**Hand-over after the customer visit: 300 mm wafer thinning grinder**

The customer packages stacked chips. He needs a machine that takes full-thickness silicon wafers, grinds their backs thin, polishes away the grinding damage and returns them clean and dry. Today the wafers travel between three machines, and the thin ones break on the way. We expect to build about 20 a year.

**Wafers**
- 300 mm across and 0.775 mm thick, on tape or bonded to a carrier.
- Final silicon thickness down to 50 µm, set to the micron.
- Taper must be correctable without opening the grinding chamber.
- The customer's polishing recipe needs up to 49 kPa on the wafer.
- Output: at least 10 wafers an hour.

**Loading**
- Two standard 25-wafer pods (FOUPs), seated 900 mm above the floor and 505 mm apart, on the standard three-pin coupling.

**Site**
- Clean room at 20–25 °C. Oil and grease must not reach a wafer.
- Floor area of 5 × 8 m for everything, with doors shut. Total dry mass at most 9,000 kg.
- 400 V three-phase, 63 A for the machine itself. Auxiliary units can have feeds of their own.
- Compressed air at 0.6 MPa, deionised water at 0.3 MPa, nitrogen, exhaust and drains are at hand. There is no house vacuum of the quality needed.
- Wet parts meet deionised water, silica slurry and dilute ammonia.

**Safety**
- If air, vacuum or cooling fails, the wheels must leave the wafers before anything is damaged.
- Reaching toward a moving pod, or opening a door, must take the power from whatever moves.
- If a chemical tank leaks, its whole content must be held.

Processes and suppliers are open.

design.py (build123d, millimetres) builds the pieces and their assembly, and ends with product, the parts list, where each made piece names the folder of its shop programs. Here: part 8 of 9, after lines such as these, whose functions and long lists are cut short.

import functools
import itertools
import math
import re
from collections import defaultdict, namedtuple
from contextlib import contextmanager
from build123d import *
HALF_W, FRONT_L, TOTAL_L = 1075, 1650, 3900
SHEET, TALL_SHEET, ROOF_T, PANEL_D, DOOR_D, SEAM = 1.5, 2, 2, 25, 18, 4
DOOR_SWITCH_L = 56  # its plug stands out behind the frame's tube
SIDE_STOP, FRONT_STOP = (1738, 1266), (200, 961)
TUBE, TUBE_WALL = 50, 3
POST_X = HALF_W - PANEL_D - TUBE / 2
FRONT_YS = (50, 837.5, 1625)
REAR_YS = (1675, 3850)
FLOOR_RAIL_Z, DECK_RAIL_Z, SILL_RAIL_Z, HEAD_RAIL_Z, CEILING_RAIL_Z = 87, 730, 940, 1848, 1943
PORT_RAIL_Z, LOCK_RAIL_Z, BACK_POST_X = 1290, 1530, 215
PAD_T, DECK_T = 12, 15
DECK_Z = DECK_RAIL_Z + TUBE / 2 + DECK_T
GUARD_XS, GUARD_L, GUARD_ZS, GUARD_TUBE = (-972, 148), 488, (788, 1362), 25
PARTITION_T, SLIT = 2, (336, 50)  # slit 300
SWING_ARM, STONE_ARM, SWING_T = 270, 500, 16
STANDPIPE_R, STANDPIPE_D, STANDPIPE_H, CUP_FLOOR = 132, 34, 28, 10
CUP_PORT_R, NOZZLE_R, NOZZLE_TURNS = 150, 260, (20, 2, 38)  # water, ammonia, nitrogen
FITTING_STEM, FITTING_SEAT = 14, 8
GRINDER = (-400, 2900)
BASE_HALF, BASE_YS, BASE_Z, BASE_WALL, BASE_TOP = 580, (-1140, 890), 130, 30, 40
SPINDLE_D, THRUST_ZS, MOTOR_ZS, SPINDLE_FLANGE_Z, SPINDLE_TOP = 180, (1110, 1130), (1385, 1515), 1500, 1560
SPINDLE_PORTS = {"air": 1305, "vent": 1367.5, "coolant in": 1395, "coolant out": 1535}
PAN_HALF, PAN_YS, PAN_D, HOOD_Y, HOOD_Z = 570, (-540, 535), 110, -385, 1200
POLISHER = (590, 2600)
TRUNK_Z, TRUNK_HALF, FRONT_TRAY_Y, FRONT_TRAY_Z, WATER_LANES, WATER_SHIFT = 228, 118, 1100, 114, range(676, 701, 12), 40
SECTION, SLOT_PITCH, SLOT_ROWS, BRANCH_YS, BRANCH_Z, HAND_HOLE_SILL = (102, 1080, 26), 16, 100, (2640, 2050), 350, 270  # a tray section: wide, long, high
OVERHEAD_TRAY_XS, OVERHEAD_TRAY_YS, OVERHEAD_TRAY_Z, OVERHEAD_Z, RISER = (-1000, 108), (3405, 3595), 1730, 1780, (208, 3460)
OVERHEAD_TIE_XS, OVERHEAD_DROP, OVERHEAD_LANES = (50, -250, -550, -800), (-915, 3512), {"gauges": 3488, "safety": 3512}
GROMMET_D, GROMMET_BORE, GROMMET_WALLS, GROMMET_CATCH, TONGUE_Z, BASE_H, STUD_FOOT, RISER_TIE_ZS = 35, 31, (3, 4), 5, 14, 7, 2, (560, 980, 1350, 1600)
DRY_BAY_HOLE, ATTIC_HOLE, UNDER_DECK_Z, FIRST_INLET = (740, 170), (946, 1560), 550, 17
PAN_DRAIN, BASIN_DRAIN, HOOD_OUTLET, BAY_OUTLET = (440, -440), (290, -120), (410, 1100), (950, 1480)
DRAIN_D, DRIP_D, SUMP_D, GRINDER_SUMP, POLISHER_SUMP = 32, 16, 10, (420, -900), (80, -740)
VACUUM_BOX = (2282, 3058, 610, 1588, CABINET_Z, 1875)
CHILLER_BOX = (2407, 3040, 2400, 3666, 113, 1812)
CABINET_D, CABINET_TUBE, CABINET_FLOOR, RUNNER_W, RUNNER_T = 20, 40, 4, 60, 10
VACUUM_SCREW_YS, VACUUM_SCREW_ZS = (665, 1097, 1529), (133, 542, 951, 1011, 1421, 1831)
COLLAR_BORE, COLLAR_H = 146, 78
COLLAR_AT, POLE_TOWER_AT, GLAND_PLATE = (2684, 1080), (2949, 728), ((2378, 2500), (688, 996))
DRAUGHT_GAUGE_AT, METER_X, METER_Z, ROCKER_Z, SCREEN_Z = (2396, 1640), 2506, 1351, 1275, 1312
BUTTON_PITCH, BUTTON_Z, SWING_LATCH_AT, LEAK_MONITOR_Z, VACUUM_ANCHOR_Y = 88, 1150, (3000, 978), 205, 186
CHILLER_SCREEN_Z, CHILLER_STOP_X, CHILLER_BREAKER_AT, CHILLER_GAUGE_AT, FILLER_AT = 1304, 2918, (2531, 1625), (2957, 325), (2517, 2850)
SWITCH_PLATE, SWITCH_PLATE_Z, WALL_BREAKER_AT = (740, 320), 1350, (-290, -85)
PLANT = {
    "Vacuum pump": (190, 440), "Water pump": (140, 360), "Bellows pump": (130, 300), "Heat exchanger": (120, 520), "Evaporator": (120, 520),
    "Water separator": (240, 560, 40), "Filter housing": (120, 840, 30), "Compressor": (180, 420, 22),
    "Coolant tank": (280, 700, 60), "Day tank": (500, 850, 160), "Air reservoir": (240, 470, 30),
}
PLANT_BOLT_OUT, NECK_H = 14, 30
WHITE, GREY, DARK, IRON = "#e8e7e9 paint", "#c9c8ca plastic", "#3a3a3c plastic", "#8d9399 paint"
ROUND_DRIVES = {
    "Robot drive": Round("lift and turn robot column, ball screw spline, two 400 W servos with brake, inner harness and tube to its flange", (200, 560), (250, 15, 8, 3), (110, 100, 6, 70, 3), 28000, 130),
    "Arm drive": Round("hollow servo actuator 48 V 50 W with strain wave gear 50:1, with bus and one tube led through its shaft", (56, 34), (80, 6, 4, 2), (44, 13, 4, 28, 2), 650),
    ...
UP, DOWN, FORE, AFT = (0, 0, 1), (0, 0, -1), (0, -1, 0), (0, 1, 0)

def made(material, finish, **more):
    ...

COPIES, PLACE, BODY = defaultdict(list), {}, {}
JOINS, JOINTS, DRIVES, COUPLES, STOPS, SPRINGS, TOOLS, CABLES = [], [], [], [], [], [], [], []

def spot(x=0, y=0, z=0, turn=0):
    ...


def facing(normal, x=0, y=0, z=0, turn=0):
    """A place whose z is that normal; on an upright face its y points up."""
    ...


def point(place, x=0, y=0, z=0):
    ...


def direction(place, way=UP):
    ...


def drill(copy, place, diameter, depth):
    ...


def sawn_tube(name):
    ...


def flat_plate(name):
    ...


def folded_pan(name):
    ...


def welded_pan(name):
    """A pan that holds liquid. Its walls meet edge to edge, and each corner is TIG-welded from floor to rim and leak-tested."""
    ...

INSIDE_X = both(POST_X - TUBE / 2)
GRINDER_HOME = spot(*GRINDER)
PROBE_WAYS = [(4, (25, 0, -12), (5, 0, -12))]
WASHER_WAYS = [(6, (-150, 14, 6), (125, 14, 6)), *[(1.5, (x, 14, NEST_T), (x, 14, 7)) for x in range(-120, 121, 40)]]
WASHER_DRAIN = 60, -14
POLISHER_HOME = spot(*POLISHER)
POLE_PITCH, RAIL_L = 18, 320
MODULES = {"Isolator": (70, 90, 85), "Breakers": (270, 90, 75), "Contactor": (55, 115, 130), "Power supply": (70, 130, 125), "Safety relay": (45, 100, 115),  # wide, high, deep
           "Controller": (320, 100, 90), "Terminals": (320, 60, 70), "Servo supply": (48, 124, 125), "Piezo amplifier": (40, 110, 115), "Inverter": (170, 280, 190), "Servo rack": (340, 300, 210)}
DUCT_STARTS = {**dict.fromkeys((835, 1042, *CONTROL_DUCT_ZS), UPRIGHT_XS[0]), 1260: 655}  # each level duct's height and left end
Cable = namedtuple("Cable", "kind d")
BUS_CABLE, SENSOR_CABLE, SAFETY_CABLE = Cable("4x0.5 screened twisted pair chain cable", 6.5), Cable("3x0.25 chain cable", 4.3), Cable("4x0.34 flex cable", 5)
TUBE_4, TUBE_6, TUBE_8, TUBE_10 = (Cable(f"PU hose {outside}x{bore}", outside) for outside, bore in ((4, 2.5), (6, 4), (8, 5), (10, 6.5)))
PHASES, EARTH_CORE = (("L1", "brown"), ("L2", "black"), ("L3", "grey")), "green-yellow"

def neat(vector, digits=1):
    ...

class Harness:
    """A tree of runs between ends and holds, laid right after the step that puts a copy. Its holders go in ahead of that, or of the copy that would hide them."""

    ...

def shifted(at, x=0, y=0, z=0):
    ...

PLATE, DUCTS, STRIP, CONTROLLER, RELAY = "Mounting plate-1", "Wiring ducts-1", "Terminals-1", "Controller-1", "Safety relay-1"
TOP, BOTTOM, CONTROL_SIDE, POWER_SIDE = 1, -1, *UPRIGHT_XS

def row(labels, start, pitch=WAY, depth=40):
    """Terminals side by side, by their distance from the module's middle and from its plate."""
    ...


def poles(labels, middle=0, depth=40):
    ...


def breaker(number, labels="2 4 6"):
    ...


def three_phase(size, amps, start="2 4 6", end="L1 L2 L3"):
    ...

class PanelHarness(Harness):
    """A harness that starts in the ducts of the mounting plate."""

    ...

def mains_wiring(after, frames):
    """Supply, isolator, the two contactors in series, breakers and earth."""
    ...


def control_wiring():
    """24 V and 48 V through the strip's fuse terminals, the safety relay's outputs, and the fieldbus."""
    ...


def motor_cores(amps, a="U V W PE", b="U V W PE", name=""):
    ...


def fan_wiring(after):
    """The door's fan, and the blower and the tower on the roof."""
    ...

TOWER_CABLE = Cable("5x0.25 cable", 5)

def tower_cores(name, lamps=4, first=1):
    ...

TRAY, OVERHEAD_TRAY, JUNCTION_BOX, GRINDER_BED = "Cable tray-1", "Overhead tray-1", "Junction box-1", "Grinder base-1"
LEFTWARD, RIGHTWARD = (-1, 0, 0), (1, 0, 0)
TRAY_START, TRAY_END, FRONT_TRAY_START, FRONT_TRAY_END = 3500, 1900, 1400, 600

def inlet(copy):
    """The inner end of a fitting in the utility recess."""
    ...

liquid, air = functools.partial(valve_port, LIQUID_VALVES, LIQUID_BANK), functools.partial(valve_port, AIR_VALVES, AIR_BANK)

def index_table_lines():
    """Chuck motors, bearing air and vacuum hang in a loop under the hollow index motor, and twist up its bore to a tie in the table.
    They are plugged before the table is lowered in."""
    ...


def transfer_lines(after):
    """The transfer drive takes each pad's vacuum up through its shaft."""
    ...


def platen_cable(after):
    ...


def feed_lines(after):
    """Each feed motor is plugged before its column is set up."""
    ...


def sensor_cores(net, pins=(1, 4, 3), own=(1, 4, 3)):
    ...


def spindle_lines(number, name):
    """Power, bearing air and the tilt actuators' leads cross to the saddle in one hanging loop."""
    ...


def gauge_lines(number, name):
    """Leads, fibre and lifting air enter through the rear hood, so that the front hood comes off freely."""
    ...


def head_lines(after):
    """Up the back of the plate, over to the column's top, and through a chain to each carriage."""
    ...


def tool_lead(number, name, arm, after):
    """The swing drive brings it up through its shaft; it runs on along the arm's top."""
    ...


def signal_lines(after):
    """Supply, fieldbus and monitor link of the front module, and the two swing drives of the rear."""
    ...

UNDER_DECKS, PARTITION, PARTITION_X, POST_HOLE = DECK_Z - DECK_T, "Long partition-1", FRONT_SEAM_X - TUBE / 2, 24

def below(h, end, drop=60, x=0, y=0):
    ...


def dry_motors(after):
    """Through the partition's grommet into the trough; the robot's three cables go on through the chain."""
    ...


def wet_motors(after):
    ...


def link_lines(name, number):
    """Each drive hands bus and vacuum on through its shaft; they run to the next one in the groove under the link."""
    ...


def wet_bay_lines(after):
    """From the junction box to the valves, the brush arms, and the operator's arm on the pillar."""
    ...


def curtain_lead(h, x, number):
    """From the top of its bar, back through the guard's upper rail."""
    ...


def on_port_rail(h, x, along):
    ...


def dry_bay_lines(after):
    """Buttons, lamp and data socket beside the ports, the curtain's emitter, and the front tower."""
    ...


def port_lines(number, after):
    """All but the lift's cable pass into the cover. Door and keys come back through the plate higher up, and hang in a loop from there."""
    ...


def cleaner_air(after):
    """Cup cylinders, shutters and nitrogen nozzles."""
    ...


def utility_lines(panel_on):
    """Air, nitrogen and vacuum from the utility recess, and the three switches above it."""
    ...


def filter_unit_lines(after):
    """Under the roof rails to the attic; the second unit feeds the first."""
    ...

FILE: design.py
def safety_chain(after):
    """Curtain, front stop, the right doors from front to back with the side stop among them, back door, left door, relay.
    Each stop and switch has one plug with two cables: pins 1 to 4 take the supply and both channels in, and 5 to 8 hand them on."""
    h = PanelHarness("Safety chain", after)

    def switch(number):
        return h.end(f"switch{number}", f"Door switch-{number}", "M12 8", point(PLACE[f"Door switch-{number}"], z=-DOOR_SWITCH_L), direction(PLACE[f"Door switch-{number}"], DOWN), exit=DOWN,
                     keyed="its cables reach no other switch")

    def sill(y):
        """Under the rail that carries the switches: the sill in front, the roof rail behind."""
        return h.base(None, (POST_X - 10, y, (SILL_RAIL_Z if y < FRONT_L else HEAD_RAIL_Z) - TUBE / 2), DOWN, AFT)

    def dip(end, y):
        return below(h, end, 40), below(h, end, 40, 10, y)

    (x, z), doors = FRONT_STOP, {number: switch(number) for number in range(1, 11)}
    front, wall_ = h.plug("front_stop", "Stop guard-1", "M12 8", facing(AFT, x + 2, 33.5, z)), h.base(PARTITION, (PARTITION_X - PARTITION_T, 165, 1150), LEFTWARD, UP)
    h.run(front, (x + 2, 165, z), wall_)
    h.run(wall_, (x + 10, 165, PORT_RAIL_Z + 100), (GUARD_XS[1], 130, PORT_RAIL_Z + 85), *curtain_lead(h, GUARD_XS[1], 2))
    post = h.base(None, (INSIDE_X[1], FRONT_YS[0], 1130), LEFTWARD, DOWN)
    h.run(wall_, (x + 25, 150, PORT_RAIL_Z + 110), (x, 55, PORT_RAIL_Z + 90), *[on_port_rail(h, u, RIGHTWARD) for u in (380, 850)], (940, 90, PORT_RAIL_Z + 30), (975, 95, PORT_RAIL_Z - 60), post,
          (975, 70, 1040), (935, 200, 900), sill(350), *dip(doors[1], -60)[::-1], doors[1])
    for start, end in ((doors[number], doors[number + 1]) for number in (1, 2, 4, 5, 6, 7)):
        a, b = (h.nodes[node][0].Y for node in (start, end))
        past_post = [(POST_X - 50, (a + b) / 2 + y, HEAD_RAIL_Z - 40) for y in (0, 100)]
        ties = [sill(a + 170), *past_post, sill(b - 130)] if b - a > 600 else [sill((a + b) / 2)] if b - a > 200 else []
        h.run(start, *([*dip(start, 60), *ties, *dip(end, -60)[::-1]] if ties else [below(h, node, 55) for node in (start, end)]), end)
    y, z = SIDE_STOP
    side, post = h.plug("side_stop", "Stop guard-2", "M12 8", PLACE["Stop guard-2"] * facing(DOWN, z=-35)), h.base(None, (POST_X - 8, REAR_YS[0] + TUBE / 2, z - 200), AFT, UP)
    h.run(doors[3], *dip(doors[3], 60), sill(1440), (980, 1580, 900), (980, y - 30, 930), post)
    h.run(post, 310, (975, y, z - 80), (945, y, z - 10), side)
    upper = h.base(None, (POST_X - 8, REAR_YS[0] + TUBE / 2, z + 200), AFT, UP)
    h.run(side, 310, (945, y, z + 10), (975, y, z + 80), upper, (1015, y - 20, 1720), (1010, 1790, 1805), sill(1890), *dip(doors[4], -60)[::-1], doors[4])
    rear = doors[10]
    h.run(doors[8], below(h, doors[8], 30), below(h, doors[8], 30, -10, 70), below(h, rear, 30, 0, -70), below(h, rear, 30), rear)
    relay, way_out, lane = h.terminals("relay", RELAY, TOP, row("1 2 3 4", -12, 8, 25)), h.duct_exit(CONTROL_SIDE + 35, max(DUCT_STARTS)), OVERHEAD_LANES["safety"]
    first, last = (h.tie(OVERHEAD_TRAY, (x, lane, OVERHEAD_TRAY_Z), UP, LEFTWARD) for x in (OVERHEAD_TIE_XS[0], OVERHEAD_TIE_XS[-1]))
    h.ducted(relay, way_out)
    h.run(way_out, (CONTROL_SIDE + 35, lane, max(DUCT_STARTS)), first)
    h.run(rear, below(h, rear, 45), below(h, rear, 45, -70, -30), *[h.base(None, (x, REAR_YS[1] - TUBE / 2, HEAD_RAIL_Z), FORE, LEFTWARD) for x in (700, 330)], (200, 3780, 1830), (170, lane + 10, 1790), first)
    h.run(first, last, within=OVERHEAD_TRAY, cover="ties")
    h.run(last, (-960, lane - 10, 1770), h.base(None, (-POST_X + 10, 3360, HEAD_RAIL_Z - TUBE / 2), DOWN, FORE), below(h, doors[9], 60, 0, 130), below(h, doors[9], 60), doors[9])
    chain = ["curtain_bar", front, doors[1], doors[2], doors[3], side, *[doors[number] for number in (4, 5, 6, 7, 8, 10, 9)], relay]
    for link, (start, end) in enumerate(zip(chain, chain[1:]), 1):
        cores = ("+24V", "brown", 0.7), (f"SAFE A{link}", "white", 0.02), ("GND", "blue", 0.7), (f"SAFE B{link}", "black", 0.02)
        h.cable(SAFETY_CABLE, start, end, [(net, str(pin + 4 * (link > 1)), str(pin), colour, amps) for pin, (net, colour, amps) in enumerate(cores, 1)])


def machine_wiring(frames, after, panel_on):
    """The harnesses are laid while the frames stand open, but for the tubes that start on the utility panel."""
    mains_wiring(after, frames)
    control_wiring()
    index_table_lines()
    transfer_lines(after)
    platen_cable(after)
    feed_lines(after)
    for number, name in enumerate(("rough", "fine"), 1):
        spindle_lines(number, name)
        gauge_lines(number, name)
    head_lines(after)
    signal_lines(after)
    for number, tool in enumerate((("stone", "Stone arm-1"), ("conditioner", "Conditioner arm-1"), ("first brush", "Swing arm-1"), ("second brush", "Swing arm-2")), 1):
        tool_lead(number, *tool, after)
    dry_motors(after)
    wet_motors(after)
    for number, name in enumerate(("dry robot", "wet robot"), 1):
        link_lines(name, number)
        port_lines(number, after)
    wet_bay_lines(after)
    dry_bay_lines(after)
    cleaner_air(after)
    filter_unit_lines(after)
    utility_lines(panel_on)
    safety_chain(after)
    fan_wiring(after)


# ======== Wiring of the cabinets

CABINET_MAINS, PUMP_CABLE = Cable("4x4 flex cable 600 V", 12.5), Cable("4x1.5 cable 600 V", 8)


class CabinetHarness(Harness):
    """A harness that starts under a cabinet's switch cover. Places there are along the plate, up, and out from it."""

    def __init__(self, name, number):
        super().__init__(name, f"Power supply-{number + 1}")
        self.plate, self.wall = f"Switch plate-{number}", ("Chiller left side-1", "Vacuum unit left side-1")[number - 1]
        self.at = functools.partial(point, PLACE[self.plate])

    def along(self, copy):
        return PLACE[copy].position.Y - self.at()[1]

    def terminals(self, name, copy, face, pins):
        up = face * MODULES[copy.rpartition("-")[0]][1] / 2
        places = {pin: self.at(self.along(copy) + u, up, depth) for pin, (u, depth) in pins.items()}
        return self.end(name, copy, "ferrule", [sum(v) / len(v) for v in zip(*places.values())], (0, 0, face), pins={pin: neat(at) for pin, at in places.items()})

    def back(self, name, copy, depth, u=0, v=0, pitch=5, by="ferrule"):
        """Terminals on the back of a snap-in unit."""
        return self.end(name, copy, by, point(PLACE[copy], u, v, -depth), direction(PLACE[copy], DOWN), pitch=pitch, row=direction(PLACE[copy], RIGHTWARD))

    def level(self, end, up):
        return (*self.place(end)[:2], self.at(0, up)[2])

    def on_wall(self, y, z, along):
        return self.base(self.wall, (self.at(0, 0, -CABINET_D)[0], y, z), RIGHTWARD, along)

    def peeled(self, end, along, size, cores):
        """A cable's jacket ends in the cover's slot; its phases go on to "end", and its earth core in a loop to a stud beside it."""
        beside = along + (34 if size < 4 else 70)
        jacket, stud = self.strip("jacket", self.at(along, -165, 22), UP), self.stud("earth", self.plate, self.at(beside, -138), RIGHTWARD, UP)
        self.run(jacket, self.at(along, -80, 22), self.at(beside, -80, 5), stud, dressed=True)
        for net, pin, own, colour, amps in cores:
            self.wire(net, f"jacket.{pin}", "earth.1" if net == "PE" else f"{end}.{own}", size, colour, amps)
        return jacket


def switchgear_wiring(name, number, *loads):
    """A branch breaker for each load (name, contactor, amps, unit, socket and way) and for the 24 V supply."""
    breakers, supply = f"Breakers-{number + 2}", f"Power supply-{number + 1}"
    for k, (load, copy, amps, *_) in enumerate((*loads, ("supply", supply, 1))):
        h = CabinetHarness(f"{name} {load} branch", number)
        start, end = h.terminals("breaker", breakers, TOP, breaker(5 - k)), h.terminals("line", copy, TOP, row("1 3 5", -POLE_PITCH, POLE_PITCH / (1 + (copy == supply))))
        up, (near, far) = 98 + 14 * k, (h.place(node)[1] - h.at()[1] for node in (start, end))
        held = [h.base(h.plate, h.at((near + far) / 2 + 30 * (k - 2), up), RIGHTWARD, AFT)] if far - near > 250 else []
        h.run(start, h.level(start, up), *held, h.level(end, up), end, dressed=True, cover="ties")
        for net, a, b, *wire in three_phase(1.5, amps, end="1 3 5"):
            h.wire(net, f"breaker.{a}", f"line.{b}", *wire)
    h = CabinetHarness(f"{name} supply earth", number)
    start = h.terminals("supply", supply, TOP, row("PE", 22))
    h.run(start, h.level(start, 140), h.at(h.along(supply) + 22, 140, 5), h.stud("stud", h.plate, h.at(h.along(supply) - 18, 140), RIGHTWARD, AFT), dressed=True)
    h.wire("PE", "supply.PE", "stud.1", 1.5, EARTH_CORE)
    for load, contactor, amps, unit, socket, *way in loads:
        h = CabinetHarness(f"{name} {load}", number)
        along, cores = h.along(contactor), motor_cores(amps, "1 2 3 4", "2 4 6 PE", f"{name} {load}".upper())
        end, jacket = h.terminals("contactor", contactor, BOTTOM, poles("2 4 6")), h.peeled("contactor", along, 1.5, cores)
        h.run(jacket, h.at(along, -135, 22), h.level(end, -100), end, dressed=True, cover="sleeve")
        plug = h.plug("unit", unit, "M12 power 4", socket, keyed="S-coded, 630 V")
        h.run(jacket, *[h.on_wall(h.at(along)[1], z, DOWN) for z in (980, 700)], *way, plug)
        h.cable(PUMP_CABLE, jacket, plug, [(net, pin, pin, colour, current) for net, pin, _, colour, current in cores])


def from_floor(h, floor, x, y, before=None):
    """A cable from below the floor, and the grommet that holds it."""
    top = PLACE[floor].position.Z + CABINET_FLOOR
    site, grommet = h.site(x, y), h.grommet(floor, (x, y, top), UP, UP, RIGHTWARD, CABINET_FLOOR, before)
    h.run(site, grommet)
    return site, grommet


def door_earth(name, number, door, inside, host, at, normal, x):
    h = CabinetHarness(name + " door earth", number)
    h.run(h.stud("frame", host, at, normal, DOWN), 380, shifted(at, 25 * normal[0], 0, -150), (x, inside + 25, at[2] - 150), h.stud("door", door, (x, inside, at[2]), AFT, DOWN))
    h.wire("PE", "frame.1", "door.1", 4, "flex " + EARTH_CORE)


def control_loom(h, name, controller, contactors):
    """24 V and the contactors' coils gather under the cover's slot. Gives the tie there."""
    supply, *coils = (h.terminals(f"coil{k}" if k else "supply", copy, BOTTOM, row("A1 A2" if k else "+ -", -6, 12, 85)) for k, copy in enumerate((h.after, *contactors)))
    slot = h.base(h.plate, h.at(h.along(h.after), -125), RIGHTWARD, DOWN)
    h.run(supply, h.level(supply, -85), h.at(h.along(h.after), -90, 15), slot, dressed=True)
    for k, coil in enumerate(coils, 1):
        h.run(coil, h.level(coil, -85), h.at(h.along(h.after) - 20, -85, 85), h.at(h.along(h.after) - 10, -90, 15), slot, dressed=True)
        control_wires(h, (f"{name} K{k}", f"{controller}.{2 * k + 1}", f"{coil}.A1", 0.3), ("GND", f"{controller}.{2 * k + 2}", f"{coil}.A2", 0.3))
    return slot


def control_wires(h, *wires):
    for net, start, end, amps in wires:
        h.wire(net, start, end, 0.5, "flex blue-white" if net == "GND" else "flex dark blue", amps)


def vacuum_unit_wiring():
    name, number, door, post, roof = "Vacuum unit", 2, "Vacuum unit door-1", "Vacuum unit post-1", "Vacuum unit roof-1"
    x0, _, y0, y1, _, z1 = VACUUM_BOX
    inside, flank, y, ceiling = y0 + SHEET, x0 + SHEET + CABINET_TUBE, VACUUM_SCREW_YS[0], z1 - ROOF_T
    top = lambda copy, v: PLACE[copy] * Pos(0, v, PLANT[copy.rpartition("-")[0]][0] + 30)
    switchgear_wiring(name, number, ("water pump", "Contactor-6", 1.8, "Water pump-2", top("Water pump-2", -60), (x0 + 30, 1150, 480), (x0 + 200, 830, 480)),
                      ("vacuum pump", "Contactor-7", 3.4, "Vacuum pump-1", top("Vacuum pump-1", -100), (x0 + 30, 1245, 520), (x0 + 210, 1160, 520)))
    h, cores = CabinetHarness(name + " mains", number), motor_cores(8, "1 2 3 4", "1 2 3 PE")
    (site, grommet), line = from_floor(h, "Vacuum unit floor-1", x0 + 103, y0 + 90), h.back("line", "Chiller breaker-2", 50, 0, -28, POLE_PITCH)
    jacket = h.peeled(line, -200, 4, cores)
    h.run(grommet, *[h.on_wall(h.at(-200)[1], z, UP) for z in (600, 980)], jacket)
    h.run(jacket, h.at(-200, -140, 22), h.at(-215, -122, 70), shifted(h.place(line), 35), line, dressed=True, cover="sleeve")
    h.cable(CABINET_MAINS, site, jacket, [(net, pin, pin, colour, amps) for net, pin, _, colour, amps in cores])
    h = CabinetHarness(name + " busbar", number)
    start, end = h.back("load", "Chiller breaker-2", 50, 0, 20, POLE_PITCH), h.terminals("busbar", "Breakers-4", BOTTOM, breaker(2))
    h.run(start, shifted(h.place(start), 45), h.at(-200, -80, 80), h.level(end, -92), end, dressed=True, cover="sleeve")
    for net, a, b, *wire in three_phase(4, 8, "1 2 3", "2 4 6"):
        h.wire(net, f"load.{a}", f"busbar.{b}", *wire)
    door_earth(name, number, door, inside, post, (flank, y, 800), RIGHTWARD, flank + 55)

    h = CabinetHarness(name + " controls", number)
    screen, rocker = h.back("screen", "Touch screen-1", 30, 0, -35), h.back("rocker", "Rocker switch-1", 16, pitch=9, by="spade 4.8")
    slot, level = control_loom(h, "VACUUM", screen, ("Contactor-6", "Contactor-7")), 1080
    first, last = (h.on_wall(v, level, FORE) for v in (1300, 800))
    fixed, moving = h.base(post, (flank, y, level - 60), RIGHTWARD, DOWN), h.base(door, (flank + 65, inside, level - 60), AFT, UP)
    hub = h.base(door, (METER_X - 70, inside, BUTTON_Z + 55), AFT, RIGHTWARD)
    h.run(slot, h.at(h.along(h.after), level - SWITCH_PLATE_Z, -8), first, last, (flank + 15, y + 45, level + 20), fixed, cover="spiral")
    h.run(fixed, 430, (flank + 20, y, level - 230), (flank + 65, inside + 20, level - 230), moving, (flank + 65, inside + 12, BUTTON_Z + 55), hub, cover="spiral")
    for end in (screen, rocker):
        x, _, z = h.place(end)
        h.run(hub, shifted(h.place(hub), 35, 6), (x, inside + 75, BUTTON_Z + 55), (x, inside + 75, z), end, **({} if end == screen else {"dressed": True, "cover": "ties"}))
    control_wires(h, ("+24V", "supply.+", "rocker.1", 2), ("VACUUM ON", "rocker.2", "screen.1", 2), ("GND", "supply.-", "screen.2", 2))
    x, v, z = point(PLACE["Water separator-1"], 0, 60, PLANT["Water separator"][1])
    h.run(h.end("level", "Water separator-1", "lead", (x, v, z), UP), h.base("Vacuum unit back-1", (x - 60, y1 - SHEET, 950), FORE, UP), (x - 100, y1 - 15, level),
          h.base("Vacuum unit back-1", (x0 + 200, y1 - SHEET, level), FORE, LEFTWARD), (flank + 20, y1 - 90, level), first)
    h.cable(SENSOR_CABLE, screen, "level", sensor_cores("SEPARATOR LEVEL", (7, 8, 9)))
    x, v = POLE_TOWER_AT
    drill(roof, spot(x, v, z1), 10, ROOF_T)
    h.run(h.end("tower", "Pole tower stand-1", "spring", (x, v, z1), DOWN, pitch=2), (x, v, ceiling - 50), *[h.base(roof, (u, y, ceiling), DOWN, LEFTWARD) for u in (x - 150, flank + 220)],
          (flank + 70, y + 45, ceiling - 30), h.on_wall(y + 40, 1560, DOWN), (x0 + 12, y + 45, level + 120), (flank + 15, y + 20, level + 50), fixed)
    h.cable(TOWER_CABLE, screen, "tower", tower_cores("VACUUM", 3, 10))

    h = CabinetHarness(name + " door", number)
    panel_, meter, leak = h.back("panel", "Touch screen-1", 30, 0, 20), h.back("meter", "Panel meter-1", 16), h.back("leak", "Leak monitor-1", 14)
    x = h.place(panel_)[0] + 45
    hub = h.base(door, (x, inside, BUTTON_Z + 65), AFT, DOWN)
    h.run(panel_, shifted(h.place(panel_), 0, 50), shifted(h.place(meter), 0, 64), meter, dressed=True, cover="ties")
    h.run(panel_, shifted(h.place(panel_), 0, 60), (x + 20, inside + 95, BUTTON_Z + 170), (x, inside + 70, BUTTON_Z + 100), hub, dressed=True, cover="ties")
    for end in [h.back(f"button{k}", f"Push button-{k + 2}", 16) for k in (1, 2, 3)]:
        h.run(hub, (x, inside + 12, BUTTON_Z + 35), shifted(h.place(end), 0, 40, 30), shifted(h.place(end), 0, 40), end, dressed=True, cover="ties")
    h.run(hub, *[h.base(door, (x, inside, z), AFT, DOWN) for z in (1000, 650, 330)], (h.place(leak)[0], inside + 70, LEAK_MONITOR_Z + 20), leak, cover="spiral")
    control_wires(h, *[(net, f"panel.{first_pin + k}", f"{end}.{k + 1}", 0.1) for end, first_pin in ((meter, 1), (leak, 4)) for k, net in enumerate(("VACUUM ON", "GND", end.upper()))],
                  *[(net, f"panel.{5 + 2 * k + n}", f"button{k}.{n + 1}", 0.02) for k in (1, 2, 3) for n, net in enumerate(("VACUUM ON", f"BUTTON {k}"))])

    h = CabinetHarness("Draught gauge tube", number)
    gauge, (x, v) = point(PLACE["Draught gauge-1"], z=-16), COLLAR_AT
    h.run(h.fitting("gauge", "Draught gauge-1", gauge, AFT), 470, shifted(gauge, 0, 55, -15), shifted(gauge, 0, 50, -190), (flank + 12, y, gauge[2] - 190), h.base(post, (flank, y, gauge[2] + 20), RIGHTWARD, UP),
          (flank + 25, y + 40, ceiling - 70), h.base(roof, (x, v - 170, ceiling), DOWN, AFT), (x, v, ceiling - 25), (x, v, z1 + 35), h.fitting("collar", "Exhaust collar-1", (x, v - COLLAR_BORE / 2, z1 + 35), AFT))
    h.cable(TUBE_6, "gauge", "collar")

def chiller_wiring():
    name, number, door, side, roof = "Chiller", 1, "Chiller door-1", "Chiller right side-1", "Chiller roof-1"
    x0, x1, y0, _, _, z1 = CHILLER_BOX
    inside, flank, ceiling, breaker_x = y0 + SHEET, x1 - 2.5, z1 - ROOF_T, CHILLER_BREAKER_AT[0]
    toward_wall = lambda copy, z: PLACE[copy] * facing(LEFTWARD, -PLANT[copy.rpartition("-")[0]][0] / 2, 0, z)
    switchgear_wiring(name, number, ("compressor", "Contactor-3", 5, "Compressor-1", toward_wall("Compressor-1", 300), (x0 + 20, 3090, 560), (x0 + 25, 2760, 460), (x0 + 25, 2680, 420)),
                      ("pump", "Contactor-4", 1.8, "Water pump-1", PLACE["Water pump-1"] * Pos(0, -60, PLANT["Water pump"][0] + 30), (x0 + 60, 3170, 540), (x0 + 200, 2990, 500)),
                      ("heater", "Contactor-5", 2.9, "Coolant tank-1", toward_wall("Coolant tank-1", 300), (x0 + 20, 3260, 500), (x0 + 40, 3430, 420)))

    def over_hinge(h, z, long, **words):
        """A hanging loop from the right wall to the door."""
        fixed, moving = h.base(side, (flank, y0 + 125, z), LEFTWARD, DOWN), h.base(door, (flank - 130, inside, z), AFT, UP)
        h.run(fixed, long, (flank - 25, y0 + 120, z - 0.4 * long), (flank - 130, inside + 30, z - 0.4 * long), moving, **words)
        return fixed, moving

    def over_roof(h, y):
        """From the left wall in front of the switch cover, to the right one."""
        return h.on_wall(y, 1600, UP), (x0 + 25, y, ceiling - 20), *[h.base(roof, (x, y, ceiling), DOWN, RIGHTWARD) for x in (x0 + 200, x1 - 200)]

    h, cores = CabinetHarness(name + " mains", number), motor_cores(11, "1 2 3 4", "2 4 6 PE")
    (site, grommet), (fixed, moving) = from_floor(h, "Chiller floor-1", x1 - 135, y0 + 150, door), over_hinge(h, 1600, 600)
    line, load = (h.back(end, "Chiller breaker-1", 50, 0, v, 15) for end, v in (("line", -28), ("load", 28)))
    h.run(grommet, *[h.base(side, (flank, y0 + 175, z), LEFTWARD, UP) for z in (700, 1100, 1500)], (flank - 25, y0 + 230, 1650), (flank - 25, y0 + 220, 1760), (flank - 20, y0 + 130, 1760), fixed)
    on_door = h.base(door, (breaker_x + 210, inside, 1730), AFT, LEFTWARD)
    h.run(moving, (flank - 135, inside + 20, 1730), on_door)
    for end in (line, load):
        h.run(on_door, (breaker_x + 90, inside + 40, 1720), shifted(h.place(end), 60, 110), shifted(h.place(end), 0, 90), end)
    h.cable(CABINET_MAINS, site, line, [(net, pin, pin, colour, amps) for net, pin, _, colour, amps in cores])
    end = h.terminals("busbar", "Breakers-3", BOTTOM, breaker(1))
    jacket = h.peeled(end, -200, 4, cores)
    h.run(jacket, h.at(-200, -140, 22), h.level(end, -92), end, dressed=True, cover="sleeve")
    h.run(jacket, h.at(-200, -330, 22), (x0 + 20, y0 + 215, 1020), *over_roof(h, y0 + 215), (flank - 30, y0 + 135, ceiling - 30), fixed)
    h.cable(CABINET_MAINS, load, jacket, [(net, pin, pin, colour, amps) for net, pin, _, colour, amps in cores])
    door_earth(name, number, door, inside, side, (flank, y0 + 70, 850), LEFTWARD, flank - 75)

    h = CabinetHarness(name + " controls", number)
    screen = h.back("screen", "Chiller screen-1", 30, 0, -35)
    slot, (fixed, moving), level = control_loom(h, "CHILLER", screen, ("Contactor-3", "Contactor-4", "Contactor-5")), over_hinge(h, 1130, 480, cover="spiral"), 1080
    across = over_roof(h, y0 + 75)
    upper = h.base(side, (flank, y0 + 60, 1330), LEFTWARD, DOWN)
    h.run(slot, h.at(h.along(h.after), level - SWITCH_PLATE_Z, -8), *[h.on_wall(y, level, FORE) for y in (3220, 2940)], (x0 + 50, 2700, level - 130), (x0 + 14, y0 + 75, level - 100), *across, cover="spiral")
    h.run(across[-1], (flank - 20, y0 + 70, ceiling - 15), h.base(side, (flank, y0 + 65, 1660), LEFTWARD, DOWN), upper, fixed, cover="spiral")
    hub = h.base(door, (flank - 200, inside, 1200), AFT, LEFTWARD)
    h.run(moving, (flank - 135, inside + 12, 1200), hub, cover="spiral")
    for end in (screen, h.back("stop", "Chiller stop-1", 35, pitch=8)):
        x, _, z = h.place(end)
        h.run(hub, (flank - 250, inside + 20, 1200), (flank - 255, inside + 80, 1205), (x, inside + 80, z - 30), end, dressed=True)
    control_wires(h, ("+24V", "supply.+", "stop.1", 2), ("CHILLER ON", "stop.2", "screen.1", 2), ("GND", "supply.-", "screen.2", 2))
    low = h.base(side, (flank, y0 + 110, 560), LEFTWARD, DOWN)
    h.run(fixed, (flank - 10, y0 + 125, 1200), (flank - 10, y0 + 90, 1200), h.base(side, (flank, y0 + 100, 940), LEFTWARD, DOWN), low)
    for k, tie in ((1, low), (2, upper)):
        at = point(PLACE[f"Cabinet fan-{k}"], 0, 34, -16)
        h.run(tie, shifted(at, -45), h.end(f"fan{k}", f"Cabinet fan-{k}", "lead", at, LEFTWARD, pitch=2.5))
        control_wires(h, (f"CHILLER FAN {k}", f"screen.{7 + 2 * k}", f"fan{k}.1", 0.13), ("GND", f"screen.{8 + 2 * k}", f"fan{k}.2", 0.13))


def supply_wiring(number):
    """The cables of tower and tank leave through the floor outside the bund. The pump runs on air."""
    name, side, tank = f"Supply cabinet {number}", f"Supply left side-{number}", PLACE[f"Day tank-{number}"]
    h, (wall_x, _, _), (_, y, floor) = Harness(name, f"Filter housing-{number + 1}"), point(PLACE[side], z=-SHEET), point(tank, 0, 160)
    x = PLACE[f"Supply runner-{2 * number - 1}"].position.X
    site, grommet = from_floor(h, f"Supply floor-{number}", x, y)
    drill(f"Supply runner-{2 * number - 1}", spot(x, y, floor - CABINET_FLOOR), GROMMET_D + 5, RUNNER_T)
    low, middle, high = (h.base(side, (wall_x, y, z), RIGHTWARD, UP) for z in (450, 1000, 1400))
    h.run(grommet, low, middle, high)
    foot = point(PLACE[f"Roof tower base-{number}"], z=-10)
    under_roof = h.base(f"Supply roof-{number}", shifted(foot, -40, -220, 10 - ROOF_T), DOWN, AFT)
    h.run(high, (wall_x + 25, y - 60, foot[2] - 40), under_roof, shifted(foot, -20, -120, -20), shifted(foot, 0, -40, -75), shifted(foot, z=-60), h.end("tower", f"Roof tower base-{number}", "spring", foot, DOWN, pitch=2))
    h.cable(TOWER_CABLE, site, "tower", tower_cores(name.upper(), 3))
    top = neck(f"Day tank-{number}", 0, 40)
    h.run(middle, (wall_x + 40, y, 1130), shifted(top, z=150), h.plug("level", f"Day tank-{number}", "M12 4", spot(*top)))
    h.cable(SAFETY_CABLE, site, "level", [*sensor_cores(name.upper() + " LEVEL", (5, 6, 7)), (name.upper() + " LEAK", "8", "2", "white", 0.03)])
    h, right = Harness(name + " air", h.after), f"Supply right side-{number}"
    wall_x = point(PLACE[right], z=-SHEET)[0]
    start, end = point(PLACE[f"Green union-{3 * number - 1}"], 3, 0, -12), point(PLACE[f"Bellows pump-{number}"], 0, -67, 160)
    h.run(h.fitting("union", f"Green union-{3 * number - 1}", start, LEFTWARD), shifted(start, -110), shifted(start, -90, -120, -170), h.base(right, (wall_x, start[1] - 120, 1100), LEFTWARD, DOWN),
          (wall_x - 45, start[1] - 120, 850), (wall_x - 150, start[1] - 100, 560), shifted(end, z=280), h.fitting("pump", f"Bellows pump-{number}", end, UP))
    h.cable(TUBE_10, "union", "pump")


# ======== Pipes and hoses for liquids and exhaust

WATER, COOLANT, SUCTION, WASTE = "white plastic", "#2f9d56 plastic", "#dcd010 plastic", "#7d8084 plastic"
TAKEN_LANES = itertools.count()
RISER_LANES, WINDOW_LANES = itertools.count(RISER[1], -10), itertools.count(BRANCH_YS[0] - 75, 12)


def lay(diameter, finish, *corners, bend=None):
    """A pipe or hose along corners (x, y, z), or (body, x, y, z) where it moves. It hangs free from one body to the next."""
    corners = [c for c, before in zip(corners, (None, *corners)) if not before or math.dist(c[-3:], before[-3:]) > 1]
    bodies, points = [c[0] if len(c) == 4 else "frame" for c in corners], [Vector(*c[-3:]) for c in corners]
    legs = [b - a for a, b in zip(points, points[1:])]
    room = [leg.length * (0.9 if k in (0, len(legs) - 1) else 0.5) for k, leg in enumerate(legs)]
    radii = [0, *[min(bend or 10 * diameter, *pair) for pair in zip(room, room[1:])], 0]
    through = []
    for k, leg in enumerate(legs):
        way = leg.normalized()
        ends = [(bodies[k], points[k] + way * radii[k]), (bodies[k + 1], points[k + 1] - way * radii[k + 1])]
        if leg.length - radii[k] - radii[k + 1] < 1:
            ends = ends[: bodies[k] == bodies[k + 1]]
        through += [[body, [round(v, 1) for v in at], [round(v, 3) for v in way]] for body, at in ends]
    CABLES.append({"d": diameter, "finish": finish, "through": through})


def trunk(start, end):
    """The next free lane beside the looms, between two values of y. It steps up from the front tray to the rear one."""
    layer, lane = divmod(next(TAKEN_LANES), len(WATER_LANES))
    ys = sorted({start, end, *[y for y in (FRONT_TRAY_START, FRONT_L) if start < y < end]})
    return [(WATER_LANES[lane] + WATER_SHIFT * (y < FRONT_L), y, (FRONT_TRAY_Z if y < FRONT_L else TRUNK_Z) + 6 + WATER_LANES.step * layer) for y in ys]


def branch(run, x):
    """Leaves the tray upward, and goes across to x."""
    lane, y, _ = run[-1]
    return [*run, (lane, y, BRANCH_Z), (x, y, BRANCH_Z)]


def rise_to(run, x, y, z):
    """On from the tray to a place under a deck."""
    return [*branch(run, x), (x, y, BRANCH_Z), (x, y, z)]


def overhead(run, x):
    """On from the tray, up beside the grinder and along the overhead tray."""
    y = run[-1][1]
    return [*branch(run, RISER[0]), *[(u, y, OVERHEAD_TRAY_Z + 6) for u in (RISER[0], x + 60)], (x, y, OVERHEAD_Z)]


def from_valve(port, y):
    run = trunk(port[1] + 200, y)
    return [port, (*port[:2], run[0][2] + 80), *run]


def from_inlet(copy, y):
    start = inlet(copy)
    run = trunk(start[1] + 200, y)
    return [start, (run[0][0] + 100, start[1], start[2] + 60), (run[0][0], start[1] + 60, start[2] + 60), *run]


def under_deck(port, z, cross, x, y):
    """From a valve down to the level z, across at y = cross, and on to below x, y."""
    return [port, (*port[:2], z), (port[0], cross, z), (x, cross, z), (x, y, z)]


def cleaner_hoses():
    """Back rinse, water and ammonia of each cleaner, and its exhaust."""
    for number in (1, 2):
        ends = [point(PLACE[f"Rinse lance-{number}"]), *[point(PLACE[f"Pipe fitting-{3 * number + k}"], z=-FITTING_STEM) for k in (2, 3)]]
        for k, (x, y, z) in enumerate(ends, 4 * number - 4):
            lay(8, WATER, *under_deck(liquid(5 + k), UNDER_DECK_Z - 10 * k, y if number == 1 else 830 + 12 * k, x, y), (x, y, z))
        (x, y, z), end = point(PLACE[f"Splash cup-{number}"], 0, STANDPIPE_R), inlet(f"Exhaust stub-{number}")
        level, lane = 450 - 30 * number, 880 + 30 * number
        lay(25, WASTE, (f"cleaner {number} cup", x, y, z), (x, y, level), (lane, y, level), (lane, y - 190, end[2]), (lane, *end[1:]), end, bend=80)


def spindle_water():
    """Grinding water, and coolant through both jackets in turn."""
    def port(number, name, out):
        copy, z = f"Spindle housing-{number}", SPINDLE_PORTS[name]
        return [(BODY[copy], *point(PLACE[copy], 0, -y, level)) for y, level in ((out, OVERHEAD_Z), (out, z), (SPINDLE_D / 2, z))]

    for number in (1, 2):
        feed, (x, y, top) = BODY[f"Spindle housing-{number}"], point(PLACE[f"Union body-{number + 3}"], z=55)
        lay(8, WATER, *overhead(from_valve(liquid(2 + number), next(RISER_LANES)), x), (feed, x, y, OVERHEAD_Z), (feed, x, y, top))
    for number, name, out in ((1, "coolant in", 250), (2, "coolant out", 200)):
        end = port(number, name, out)
        lay(10, COOLANT, *overhead(from_inlet(f"Water union-{number + 1}", next(RISER_LANES)), end[0][1] + 30), *end)
    lay(10, COOLANT, *port(1, "coolant out", 200)[:0:-1], *port(2, "coolant in", 250)[1:])


def rinse_hoses():
    """Water for the pad washers, which drain into the pan, for the stone, through its swing drive, and for the optical probe."""
    for number in (1, 2):
        washer, (_, mouth, _) = PLACE[f"Pad washer-{number}"], WASHER_WAYS[0]
        x, y, z = point(washer * Pos(-50, 0), *mouth)
        drill("Grinder base-1", spot(x, y, DECK_Z), 8, BASE_TOP)
        lay(6, WATER, *rise_to(from_valve(liquid(12 + number), BRANCH_YS[1] + 55 + 10 * number), x, y, z), point(washer * Pos(8, 0), *mouth), bend=45)
        x, y, z = point(washer, *WASHER_DRAIN, 8)
        over = GRINDER[1] + PAN_YS[0] + 30
        lay(16, WASTE, (x, y, z), (x, y, z - 55), (x, over, z - 65), (x, over, z - 120), bend=45)
    lay(6, WATER, *rise_to(from_valve(liquid(15), next(WINDOW_LANES)), *point(PLACE["Swing drive case-1"], 15, 0, -ROUND_DRIVES["Swing drive"].case[1])))
    lay(6, WATER, *[("stone arm", *point(PLACE["Stone arm-1"], u, -12, z)) for u, z in ((0, 16), (0, 45), (STONE_ARM - 60, 45))],
        *[("stone arm", *point(PLACE["Stone arm-1"], STONE_ARM - 60, -55, z)) for z in (45, -35)], bend=25)
    _, (out, _, low), _ = PROBE_WAYS[0]
    ends = [point(PLACE["Probe holder-1"], u, 0, low) for u in (out + 25, out - 5)]
    x, y, _ = ends[0]
    drill("Front hood-1", spot(x, y, HOOD_Z), 8, 2)
    lay(4, WATER, *overhead(from_valve(liquid(16), next(RISER_LANES)), x), (x, y, OVERHEAD_Z), *[("optical gauge", *end) for end in ends])


def hoses():
    for k, (copy, diameter) in enumerate((("Tube stub-2", 10), ("Tube stub-1", 10), ("Water union-1", 16)), FIRST_INLET):  # ammonia, slurry, water
        start, end = inlet(copy), liquid(k, -25)
        lay(diameter, WATER, start, (end[0], *start[1:]), (*end[:2], start[2]), end)
    for number, k in enumerate((0, 1, 2, 17), 1):
        host, y = ("Grinder base-1", next(WINDOW_LANES)) if number < 3 else ("Polisher base-1", None)
        x, pipe_y, z = point(PLACE[f"Pipe fitting-{number}"], z=-FITTING_STEM)
        drill(host, spot(x, pipe_y, DECK_Z), 11, BASE_TOP)
        lay(10, WATER, *rise_to(from_valve(liquid(k), y or pipe_y), x, pipe_y, z))
    cleaner_hoses()
    spindle_water()
    rinse_hoses()
    drains()
    exhausts()


def drains():
    """Pan and basin each have a drain line, which the sumps and the mist separator join. The two cups share a third."""
    lanes, cross, level = [POLISHER[0] + 40 * k for k in (1, 2)], BRANCH_YS[0] - 110, 325
    for number, (lane, (x, y, _)) in enumerate(zip(lanes, (point(GRINDER_HOME, *PAN_DRAIN), point(POLISHER_HOME, *BASIN_DRAIN))), 1):
        end = inlet(f"Drain union-{number}")
        lay(DRAIN_D, WASTE, (x, y, DECK_Z), (x, y, 600), (x, cross, 480), (lane, cross, 420), (lane, cross - 150, level), (lane, FRONT_L, level - 5),
            (lane + 260, 1300, 200), (lane + 200, 700, 185), (lane + 200, *end[1:]), end, bend=60)
    for bed, at, lane in zip(("Grinder base-1", "Polisher base-1"), (GRINDER_SUMP, POLISHER_SUMP), lanes):
        x, y, z = point(PLACE[bed], *at, DECK_Z - SUMP_D)
        drill(bed, spot(x, y, z), DRIP_D, BASE_TOP - SUMP_D)
        lay(DRIP_D, WASTE, (x, y, z), (x, y, 460), (lane, y, 400), (lane, y, level), bend=50)
    _, y, z = point(PLACE["Mist separator-1"], 0, 90, 400)
    lay(DRIP_D, WASTE, (lanes[1], y, z), (lanes[1], y, level + 10), (lanes[1], cross - 200, level), bend=50)
    first, second = ((f"cleaner {number} cup", *point(PLACE[f"Splash cup-{number}"], -CUP_PORT_R)) for number in (1, 2))
    end, tee = inlet("Drain union-3"), (*first[1:3], 380)
    lay(25, WASTE, first, tee, (560, end[1], end[2] + 170), (880, *end[1:]), end, bend=80)
    lay(25, WASTE, second, (*second[1:3], 440), (400, 900, 410), tee, bend=80)


def exhausts():
    """The hood is drawn off through the mist separator, and the wet bay through its deck."""
    x, y, z = point(GRINDER_HOME, PAN_HALF + 2, *HOOD_OUTLET)
    end = point(PLACE["Mist separator-1"], -170, 100, 560)
    lay(76, WASTE, (x, y, z), (x + 125, y, z), (x + 125, *end[1:]), end, bend=110)
    (x, y), end = BAY_OUTLET, inlet("Exhaust stub-3")
    drill("Wet deck-1", spot(x, y, DECK_Z), DRAIN_D, DECK_T)
    lay(DRAIN_D, WASTE, (x, y, DECK_Z), (x, y, 470), (x - 80, 800, 470), (x - 80, end[1] + 200, end[2]), (x - 80, *end[1:]), end, bend=100)


def jumper(diameter, finish, start, end, out):
    """A loop between two points, standing out from them by the offset "out"."""
    far = max((Vector(p) + Vector(out)).dot(Vector(out)) for p in (start, end))
    bends = [Vector(p) + Vector(out) * ((far - Vector(p).dot(Vector(out))) / Vector(out).length ** 2) for p in (start, end)]
    lay(diameter, finish, start, *map(tuple, bends), end)


def cabinet_pipes():
    """What joins the cabinets to the machine runs below the floor."""
    at = lambda copy, *own: point(PLACE[copy], *own)

    def to_floor(diameter, finish, start, aside):
        x, y, z = Vector(start) + Vector(rise) + Vector(aside)
        floor_hole("Vacuum unit floor-1", x, y, diameter + 2)
        lay(diameter, finish, start, shifted(start, *rise), (x, y, z), (x, y, 0))

    rise = 0, 0, 120
    jumper(18, SUCTION, pump_port("Vacuum pump-1", 1), neck("Water separator-1", -10), rise)
    jumper(14, WATER, pump_port("Water pump-2", 1), neck("Filter housing-1", -8), rise)
    for line in ((18, SUCTION, neck("Water separator-1", 10), (0, -200, 0)), (25, WASTE, pump_port("Vacuum pump-1", -1), (0, 110, 0)), (14, WATER, pump_port("Water pump-2", -1), (-75, 70, 0)),
                 (14, WATER, neck("Filter housing-1", 8), (0, 160, 0))):
        to_floor(*line)
    condenser, evaporator = (lambda x, z, copy=copy: at(copy, x, 75, z) for copy in ("Heat exchanger-1", "Evaporator-1"))
    top, suction = neck("Compressor-1"), at("Compressor-1", 0, 90, 360)
    lay(12, "copper", top, (*top[:2], 720), (top[0], condenser(-30, 485)[1] + 70, 720), point(Pos(*condenser(-30, 485)), y=70), condenser(-30, 485))
    lay(10, "copper", condenser(-30, 45), *[point(Pos(*end(-30, 45)), x, 90) for end, x in ((condenser, 0), (condenser, -80), (evaporator, -80), (evaporator, 0))], at("Evaporator-1", -30, 115, 45))
    jumper(16, "copper", evaporator(-30, 485), suction, (0, 70, 0))
    lay(20, COOLANT, evaporator(30, 485), point(Pos(*evaporator(30, 485)), y=100), point(Pos(*evaporator(30, 485)), 0, 100, 365), neck("Coolant tank-1", 15, above=120), neck("Coolant tank-1", 15))
    jumper(20, COOLANT, neck("Coolant tank-1", -15), pump_port("Water pump-1", -1), rise)
    start, end = pump_port("Water pump-1", 1), at("Chiller valve-1", 0, 0, -12)
    lay(20, COOLANT, start, (*start[:2], end[2]), (end[0], start[1], end[2]), end)
    for start, copy, finish in ((evaporator(30, 45), "Chiller valve-2", COOLANT), (condenser(30, 485), "Chiller port-1", WASTE), (condenser(30, 45), "Chiller port-2", WASTE)):
        end = at(copy, 0, 0, -12)
        lay(20, finish, start, (start[0], start[1] + 70, start[2]), (end[0], start[1] + 70, end[2]), end, bend=50)
    taps = (at("Compressor-1", 0, -90, 200), at("Compressor-1", 0, -90, 380), at("Heat exchanger-1", -30, -45, 440), at("Heat exchanger-1", 30, -45, 485))
    for number, (x, y, z) in enumerate(taps, 1):  # capillaries for refrigerant and water
        gauge, door = at(f"Chiller gauge-{number}", 0, 0, -16), BODY["Chiller gauge-1"]
        behind, sag = shifted(gauge, y=40 + 8 * number), min(gauge[2], z) - 130  # the loop lets the door open
        lay(3, "black plastic", (door, *gauge), (door, *behind), (door, *behind[:2], sag), (x, y - 50, sag), (x, y - 50, z), (x, y, z))
    for number in (1, 2):
        tank, pump_, filter_ = f"Day tank-{number}", f"Bellows pump-{number}", f"Filter housing-{number + 1}"
        start, (outlet, fill) = neck(filter_, 8), (at(f"Green union-{3 * number - k}", 0, 0, -12) for k in (2, 0))
        jumper(12, WATER, neck(tank, 40), pump_port(pump_, -1), rise)
        jumper(12, WATER, pump_port(pump_, 1), neck(filter_, -8), rise)
        lay(12, WATER, start, (*start[:2], 1200), (start[0], outlet[1], 1400), (start[0], *outlet[1:]), outlet)
        lay(12, WATER, fill, (*fill[:2], 1300), neck(tank, -40, above=330), neck(tank, -40))


def pump_port(copy, side):
    """One of a pump's two ports."""
    diameter, long = PLANT[copy.rpartition("-")[0]]
    return point(PLACE[copy], side * diameter / 4, 0.375 * long, diameter + 80)


def neck(copy, x=0, y=0, above=0):
    return point(PLACE[copy], x, y, PLANT[copy.rpartition("-")[0]][1] + NECK_H + above)


def floor_hole(floor, x, y, diameter):
    _, middle, z = point(PLACE[floor], z=CABINET_FLOOR)
    for sheet in (floor, *[copy for copy in PLACE if "runner" in copy and math.dist(point(PLACE[copy])[:2], (x, middle)) < RUNNER_W / 2]):
        drill(sheet, spot(x, y, z), diameter, CABINET_FLOOR + RUNNER_T)


# ======== Sawn frame members


@made("mild steel S235", WHITE)
def make_rear_corner_post():
    return sawn_tube("Rear corner post")


@made("mild steel S235", WHITE)
def make_long_sill():
    return sawn_tube("Long sill")


@made("mild steel S235", WHITE)
def make_door_post():
    return sawn_tube("Door post")


@made("mild steel S235", WHITE)
def make_cross_rail():
    return sawn_tube("Cross rail")


@made("mild steel S235", WHITE)
def make_back_post():
    return sawn_tube("Back post")


@made("mild steel S235", WHITE)
def make_front_corner_post():
    return sawn_tube("Front corner post")


@made("mild steel S235", WHITE)
def make_side_rail():
    return sawn_tube("Side rail")


@made("mild steel S235", WHITE)
def make_front_post():
    return sawn_tube("Front post")


@made("mild steel S235", WHITE)
def make_front_deck_rail():
    return sawn_tube("Front deck rail")


@made("mild steel S235", WHITE)
def make_partition_rail():
    return sawn_tube("Partition rail")


@made("mild steel S235", WHITE)
def make_guard_post():
    return sawn_tube("Guard post")


@made("mild steel S235", WHITE)
def make_guard_rail():
    return sawn_tube("Guard rail")


@made("mild steel S235", WHITE)
def make_vacuum_unit_post():
    return sawn_tube("Vacuum unit post")


@made("mild steel S235", WHITE)
def make_vacuum_unit_rail():
    return sawn_tube("Vacuum unit rail")


# ======== Folded panels and doors


@made("stainless steel 304", "stainless steel")
def make_drain_pan():
    return welded_pan("Drain pan")


@made("stainless steel 304", "#98979a paint")
def make_leak_tray():
    return welded_pan("Leak tray")


@made("steel DC01", WHITE)
def make_control_strip():
    return folded_pan("Control strip")


@made("steel DC01", WHITE)
def make_single_window_door():
    return folded_pan("Single window door")


@made("steel DC01", WHITE)
def make_left_window_door():
    return folded_pan("Left window door")


@made("steel DC01", WHITE)
def make_right_window_door():
    return folded_pan("Right window door")


@made("steel DC01", WHITE)
def make_utility_panel():
    return folded_pan("Utility panel")


@made("stainless steel 304", "#b4b3b5 paint")
def make_utility_recess():
    return folded_pan("Utility recess")


@made("steel DC01", WHITE)
def make_long_lower_panel():
    return folded_pan("Long lower panel")


@made("steel DC01", WHITE)
def make_short_upper_panel():
    return folded_pan("Short upper panel")


@made("steel DC01", WHITE)
def make_long_upper_panel():
    return folded_pan("Long upper panel")


@made("steel DC01", WHITE)
def make_long_left_panel():
    return folded_pan("Long left panel")


@made("steel DC01", WHITE)
def make_front_left_panel():
    return folded_pan("Front left panel")


@made("steel DC01", WHITE)
def make_front_right_panel():
    return folded_pan("Front right panel")


@made("steel DC01", WHITE)
def make_front_lower_panel():
    return folded_pan("Front lower panel")


@made("steel DC01", WHITE)
def make_stop_door():
    return folded_pan("Stop door")


@made("steel DC01", WHITE)
def make_plain_door():
    return folded_pan("Plain door")


@made("steel DC01", WHITE)
def make_middle_door():
    return folded_pan("Middle door")


@made("steel DC01", WHITE)
def make_narrow_plain_door():
    return folded_pan("Narrow plain door")


@made("steel DC01", WHITE)
def make_narrow_latched_door():
    return folded_pan("Narrow latched door")


@made("steel DC01", WHITE)
def make_electrics_door():
    return folded_pan("Electrics door")


@made("steel DC01", WHITE)
def make_rear_lower_panel():
    return folded_pan("Rear lower panel")


@made("steel DC01", WHITE)
def make_middle_lower_panel():
    return folded_pan("Middle lower panel")


@made("steel DC01", WHITE)
def make_end_lower_panel():
    return folded_pan("End lower panel")


@made("steel DC01", WHITE)
def make_transfer_bay_panel():
    return folded_pan("Transfer bay panel")


@made("steel DC01", WHITE)
def make_column_bay_panel():
    return folded_pan("Column bay panel")


@made("steel DC01", WHITE)
def make_back_panel():
    return folded_pan("Back panel")


@made("steel DC01", WHITE)
def make_chiller_back():
    return folded_pan("Chiller back")


@made("steel DC01", WHITE)
def make_chiller_right_side():
    return folded_pan("Chiller right side")


@made("steel DC01", WHITE)
def make_chiller_left_side():
    return folded_pan("Chiller left side")


@made("steel DC01", WHITE)
def make_vacuum_unit_back():
    return folded_pan("Vacuum unit back")


@made("steel DC01", WHITE)
def make_vacuum_unit_door():
    return folded_pan("Vacuum unit door")


@made("steel DC01", WHITE)
def make_supply_front():
    return folded_pan("Supply front")


@made("steel DC01", WHITE)
def make_supply_right_side():
    return folded_pan("Supply right side")


@made("steel DC01", WHITE)
def make_supply_left_side():
    return folded_pan("Supply left side")


@made("steel DC01", WHITE)
def make_supply_door():
    return folded_pan("Supply door")


# ======== Flat plates, bars and panes


@made("mild steel S235", "zinc steel")
def make_feed_stop():
    return flat_plate("Feed stop")


@made("stainless steel 304", "stainless steel")
def make_head_carriage():
    return flat_plate("Head carriage")


@made("mild steel S235", WHITE)
def make_front_sole_bar():
    return flat_plate("Front sole bar")


@made("mild steel S235", WHITE)
def make_rear_sole_bar():
    return flat_plate("Rear sole bar")


@made("mild steel S235", WHITE)
def make_anchor_block():
    return flat_plate("Anchor block")


@made("steel DC01", WHITE)
def make_cross_partition():
    return flat_plate("Cross partition")


@made("steel DC01", WHITE)
def make_long_partition():
    return flat_plate("Long partition")


@made("mild steel S235", WHITE)
def make_ceiling_plate():
    return flat_plate("Ceiling plate")


@made("mild steel S235", WHITE)
def make_edge_bar():
    return flat_plate("Edge bar")


@made("aluminium 6061-T6", "aluminium")
def make_front_deck():
    return flat_plate("Front deck")


@made("aluminium 6061-T6", "aluminium")
def make_wet_deck():
    return flat_plate("Wet deck")


@made("aluminium 6061-T6", "aluminium")
def make_track_plate():
    return flat_plate("Track plate")


@made("aluminium 6061-T6", "aluminium")
def make_track_carriage():
    return flat_plate("Track carriage")


@made("aluminium 6061-T6", WHITE)
def make_left_port_strut():
    return flat_plate("Left port strut")


@made("aluminium 6061-T6", WHITE)
def make_middle_port_strut():
    return flat_plate("Middle port strut")


@made("aluminium 6061-T6", "#dedddf paint")
def make_port_header():
    return flat_plate("Port header")


@made("PC ESD", "#88888b plastic")
def make_left_guard_pane():
    return flat_plate("Left guard pane")


@made("steel DC01", WHITE)
def make_guard_sheet():
    return flat_plate("Guard sheet")


@made("PC ESD", "#a9a8ab plastic")
def make_right_guard_pane():
    return flat_plate("Right guard pane")


@made("PC ESD", "#7fb0bf plastic")
def make_window_pane():
    return flat_plate("Window pane")


@made("steel DC01", WHITE)
def make_fore_intake_roof():
    return flat_plate("Fore intake roof")


@made("steel DC01", WHITE)
def make_aft_intake_roof():
    return flat_plate("Aft intake roof")


@made("steel DC01", WHITE)
def make_transfer_roof():
    return flat_plate("Transfer roof")


@made("steel DC01", WHITE)
def make_process_roof():
    return flat_plate("Process roof")


@made("steel DC01", WHITE)
def make_spindle_roof():
    return flat_plate("Spindle roof")


@made("mild steel S235", WHITE)
def make_chiller_floor():
    return flat_plate("Chiller floor")


@made("steel DC01", WHITE)
def make_chiller_roof():
    return flat_plate("Chiller roof")


@made("mild steel S235", WHITE)
def make_chiller_runner():
    return flat_plate("Chiller runner")


@made("steel DC01", WHITE)
def make_vacuum_unit_roof():
    return flat_plate("Vacuum unit roof")


@made("steel DC01", WHITE)
def make_vacuum_unit_left_side():
    return flat_plate("Vacuum unit left side")


@made("mild steel S235", WHITE)
def make_gland_plate():
    return flat_plate("Gland plate")


@made("steel DC01", WHITE)
def make_control_plate():
    return flat_plate("Control plate")


@made("mild steel S235", WHITE)
def make_vacuum_unit_runner():
    return flat_plate("Vacuum unit runner")


@made("steel DC01", WHITE)
def make_vacuum_unit_right_side():
    return flat_plate("Vacuum unit right side")


@made("mild steel S235", WHITE)
def make_supply_floor():
    return flat_plate("Supply floor")


@made("steel DC01", WHITE)
def make_supply_roof():
    return flat_plate("Supply roof")


@made("mild steel S235", WHITE)
def make_supply_runner():
    return flat_plate("Supply runner")


@made("mild steel S235", WHITE)
def make_floor_bearer():
    return flat_plate("Floor bearer")
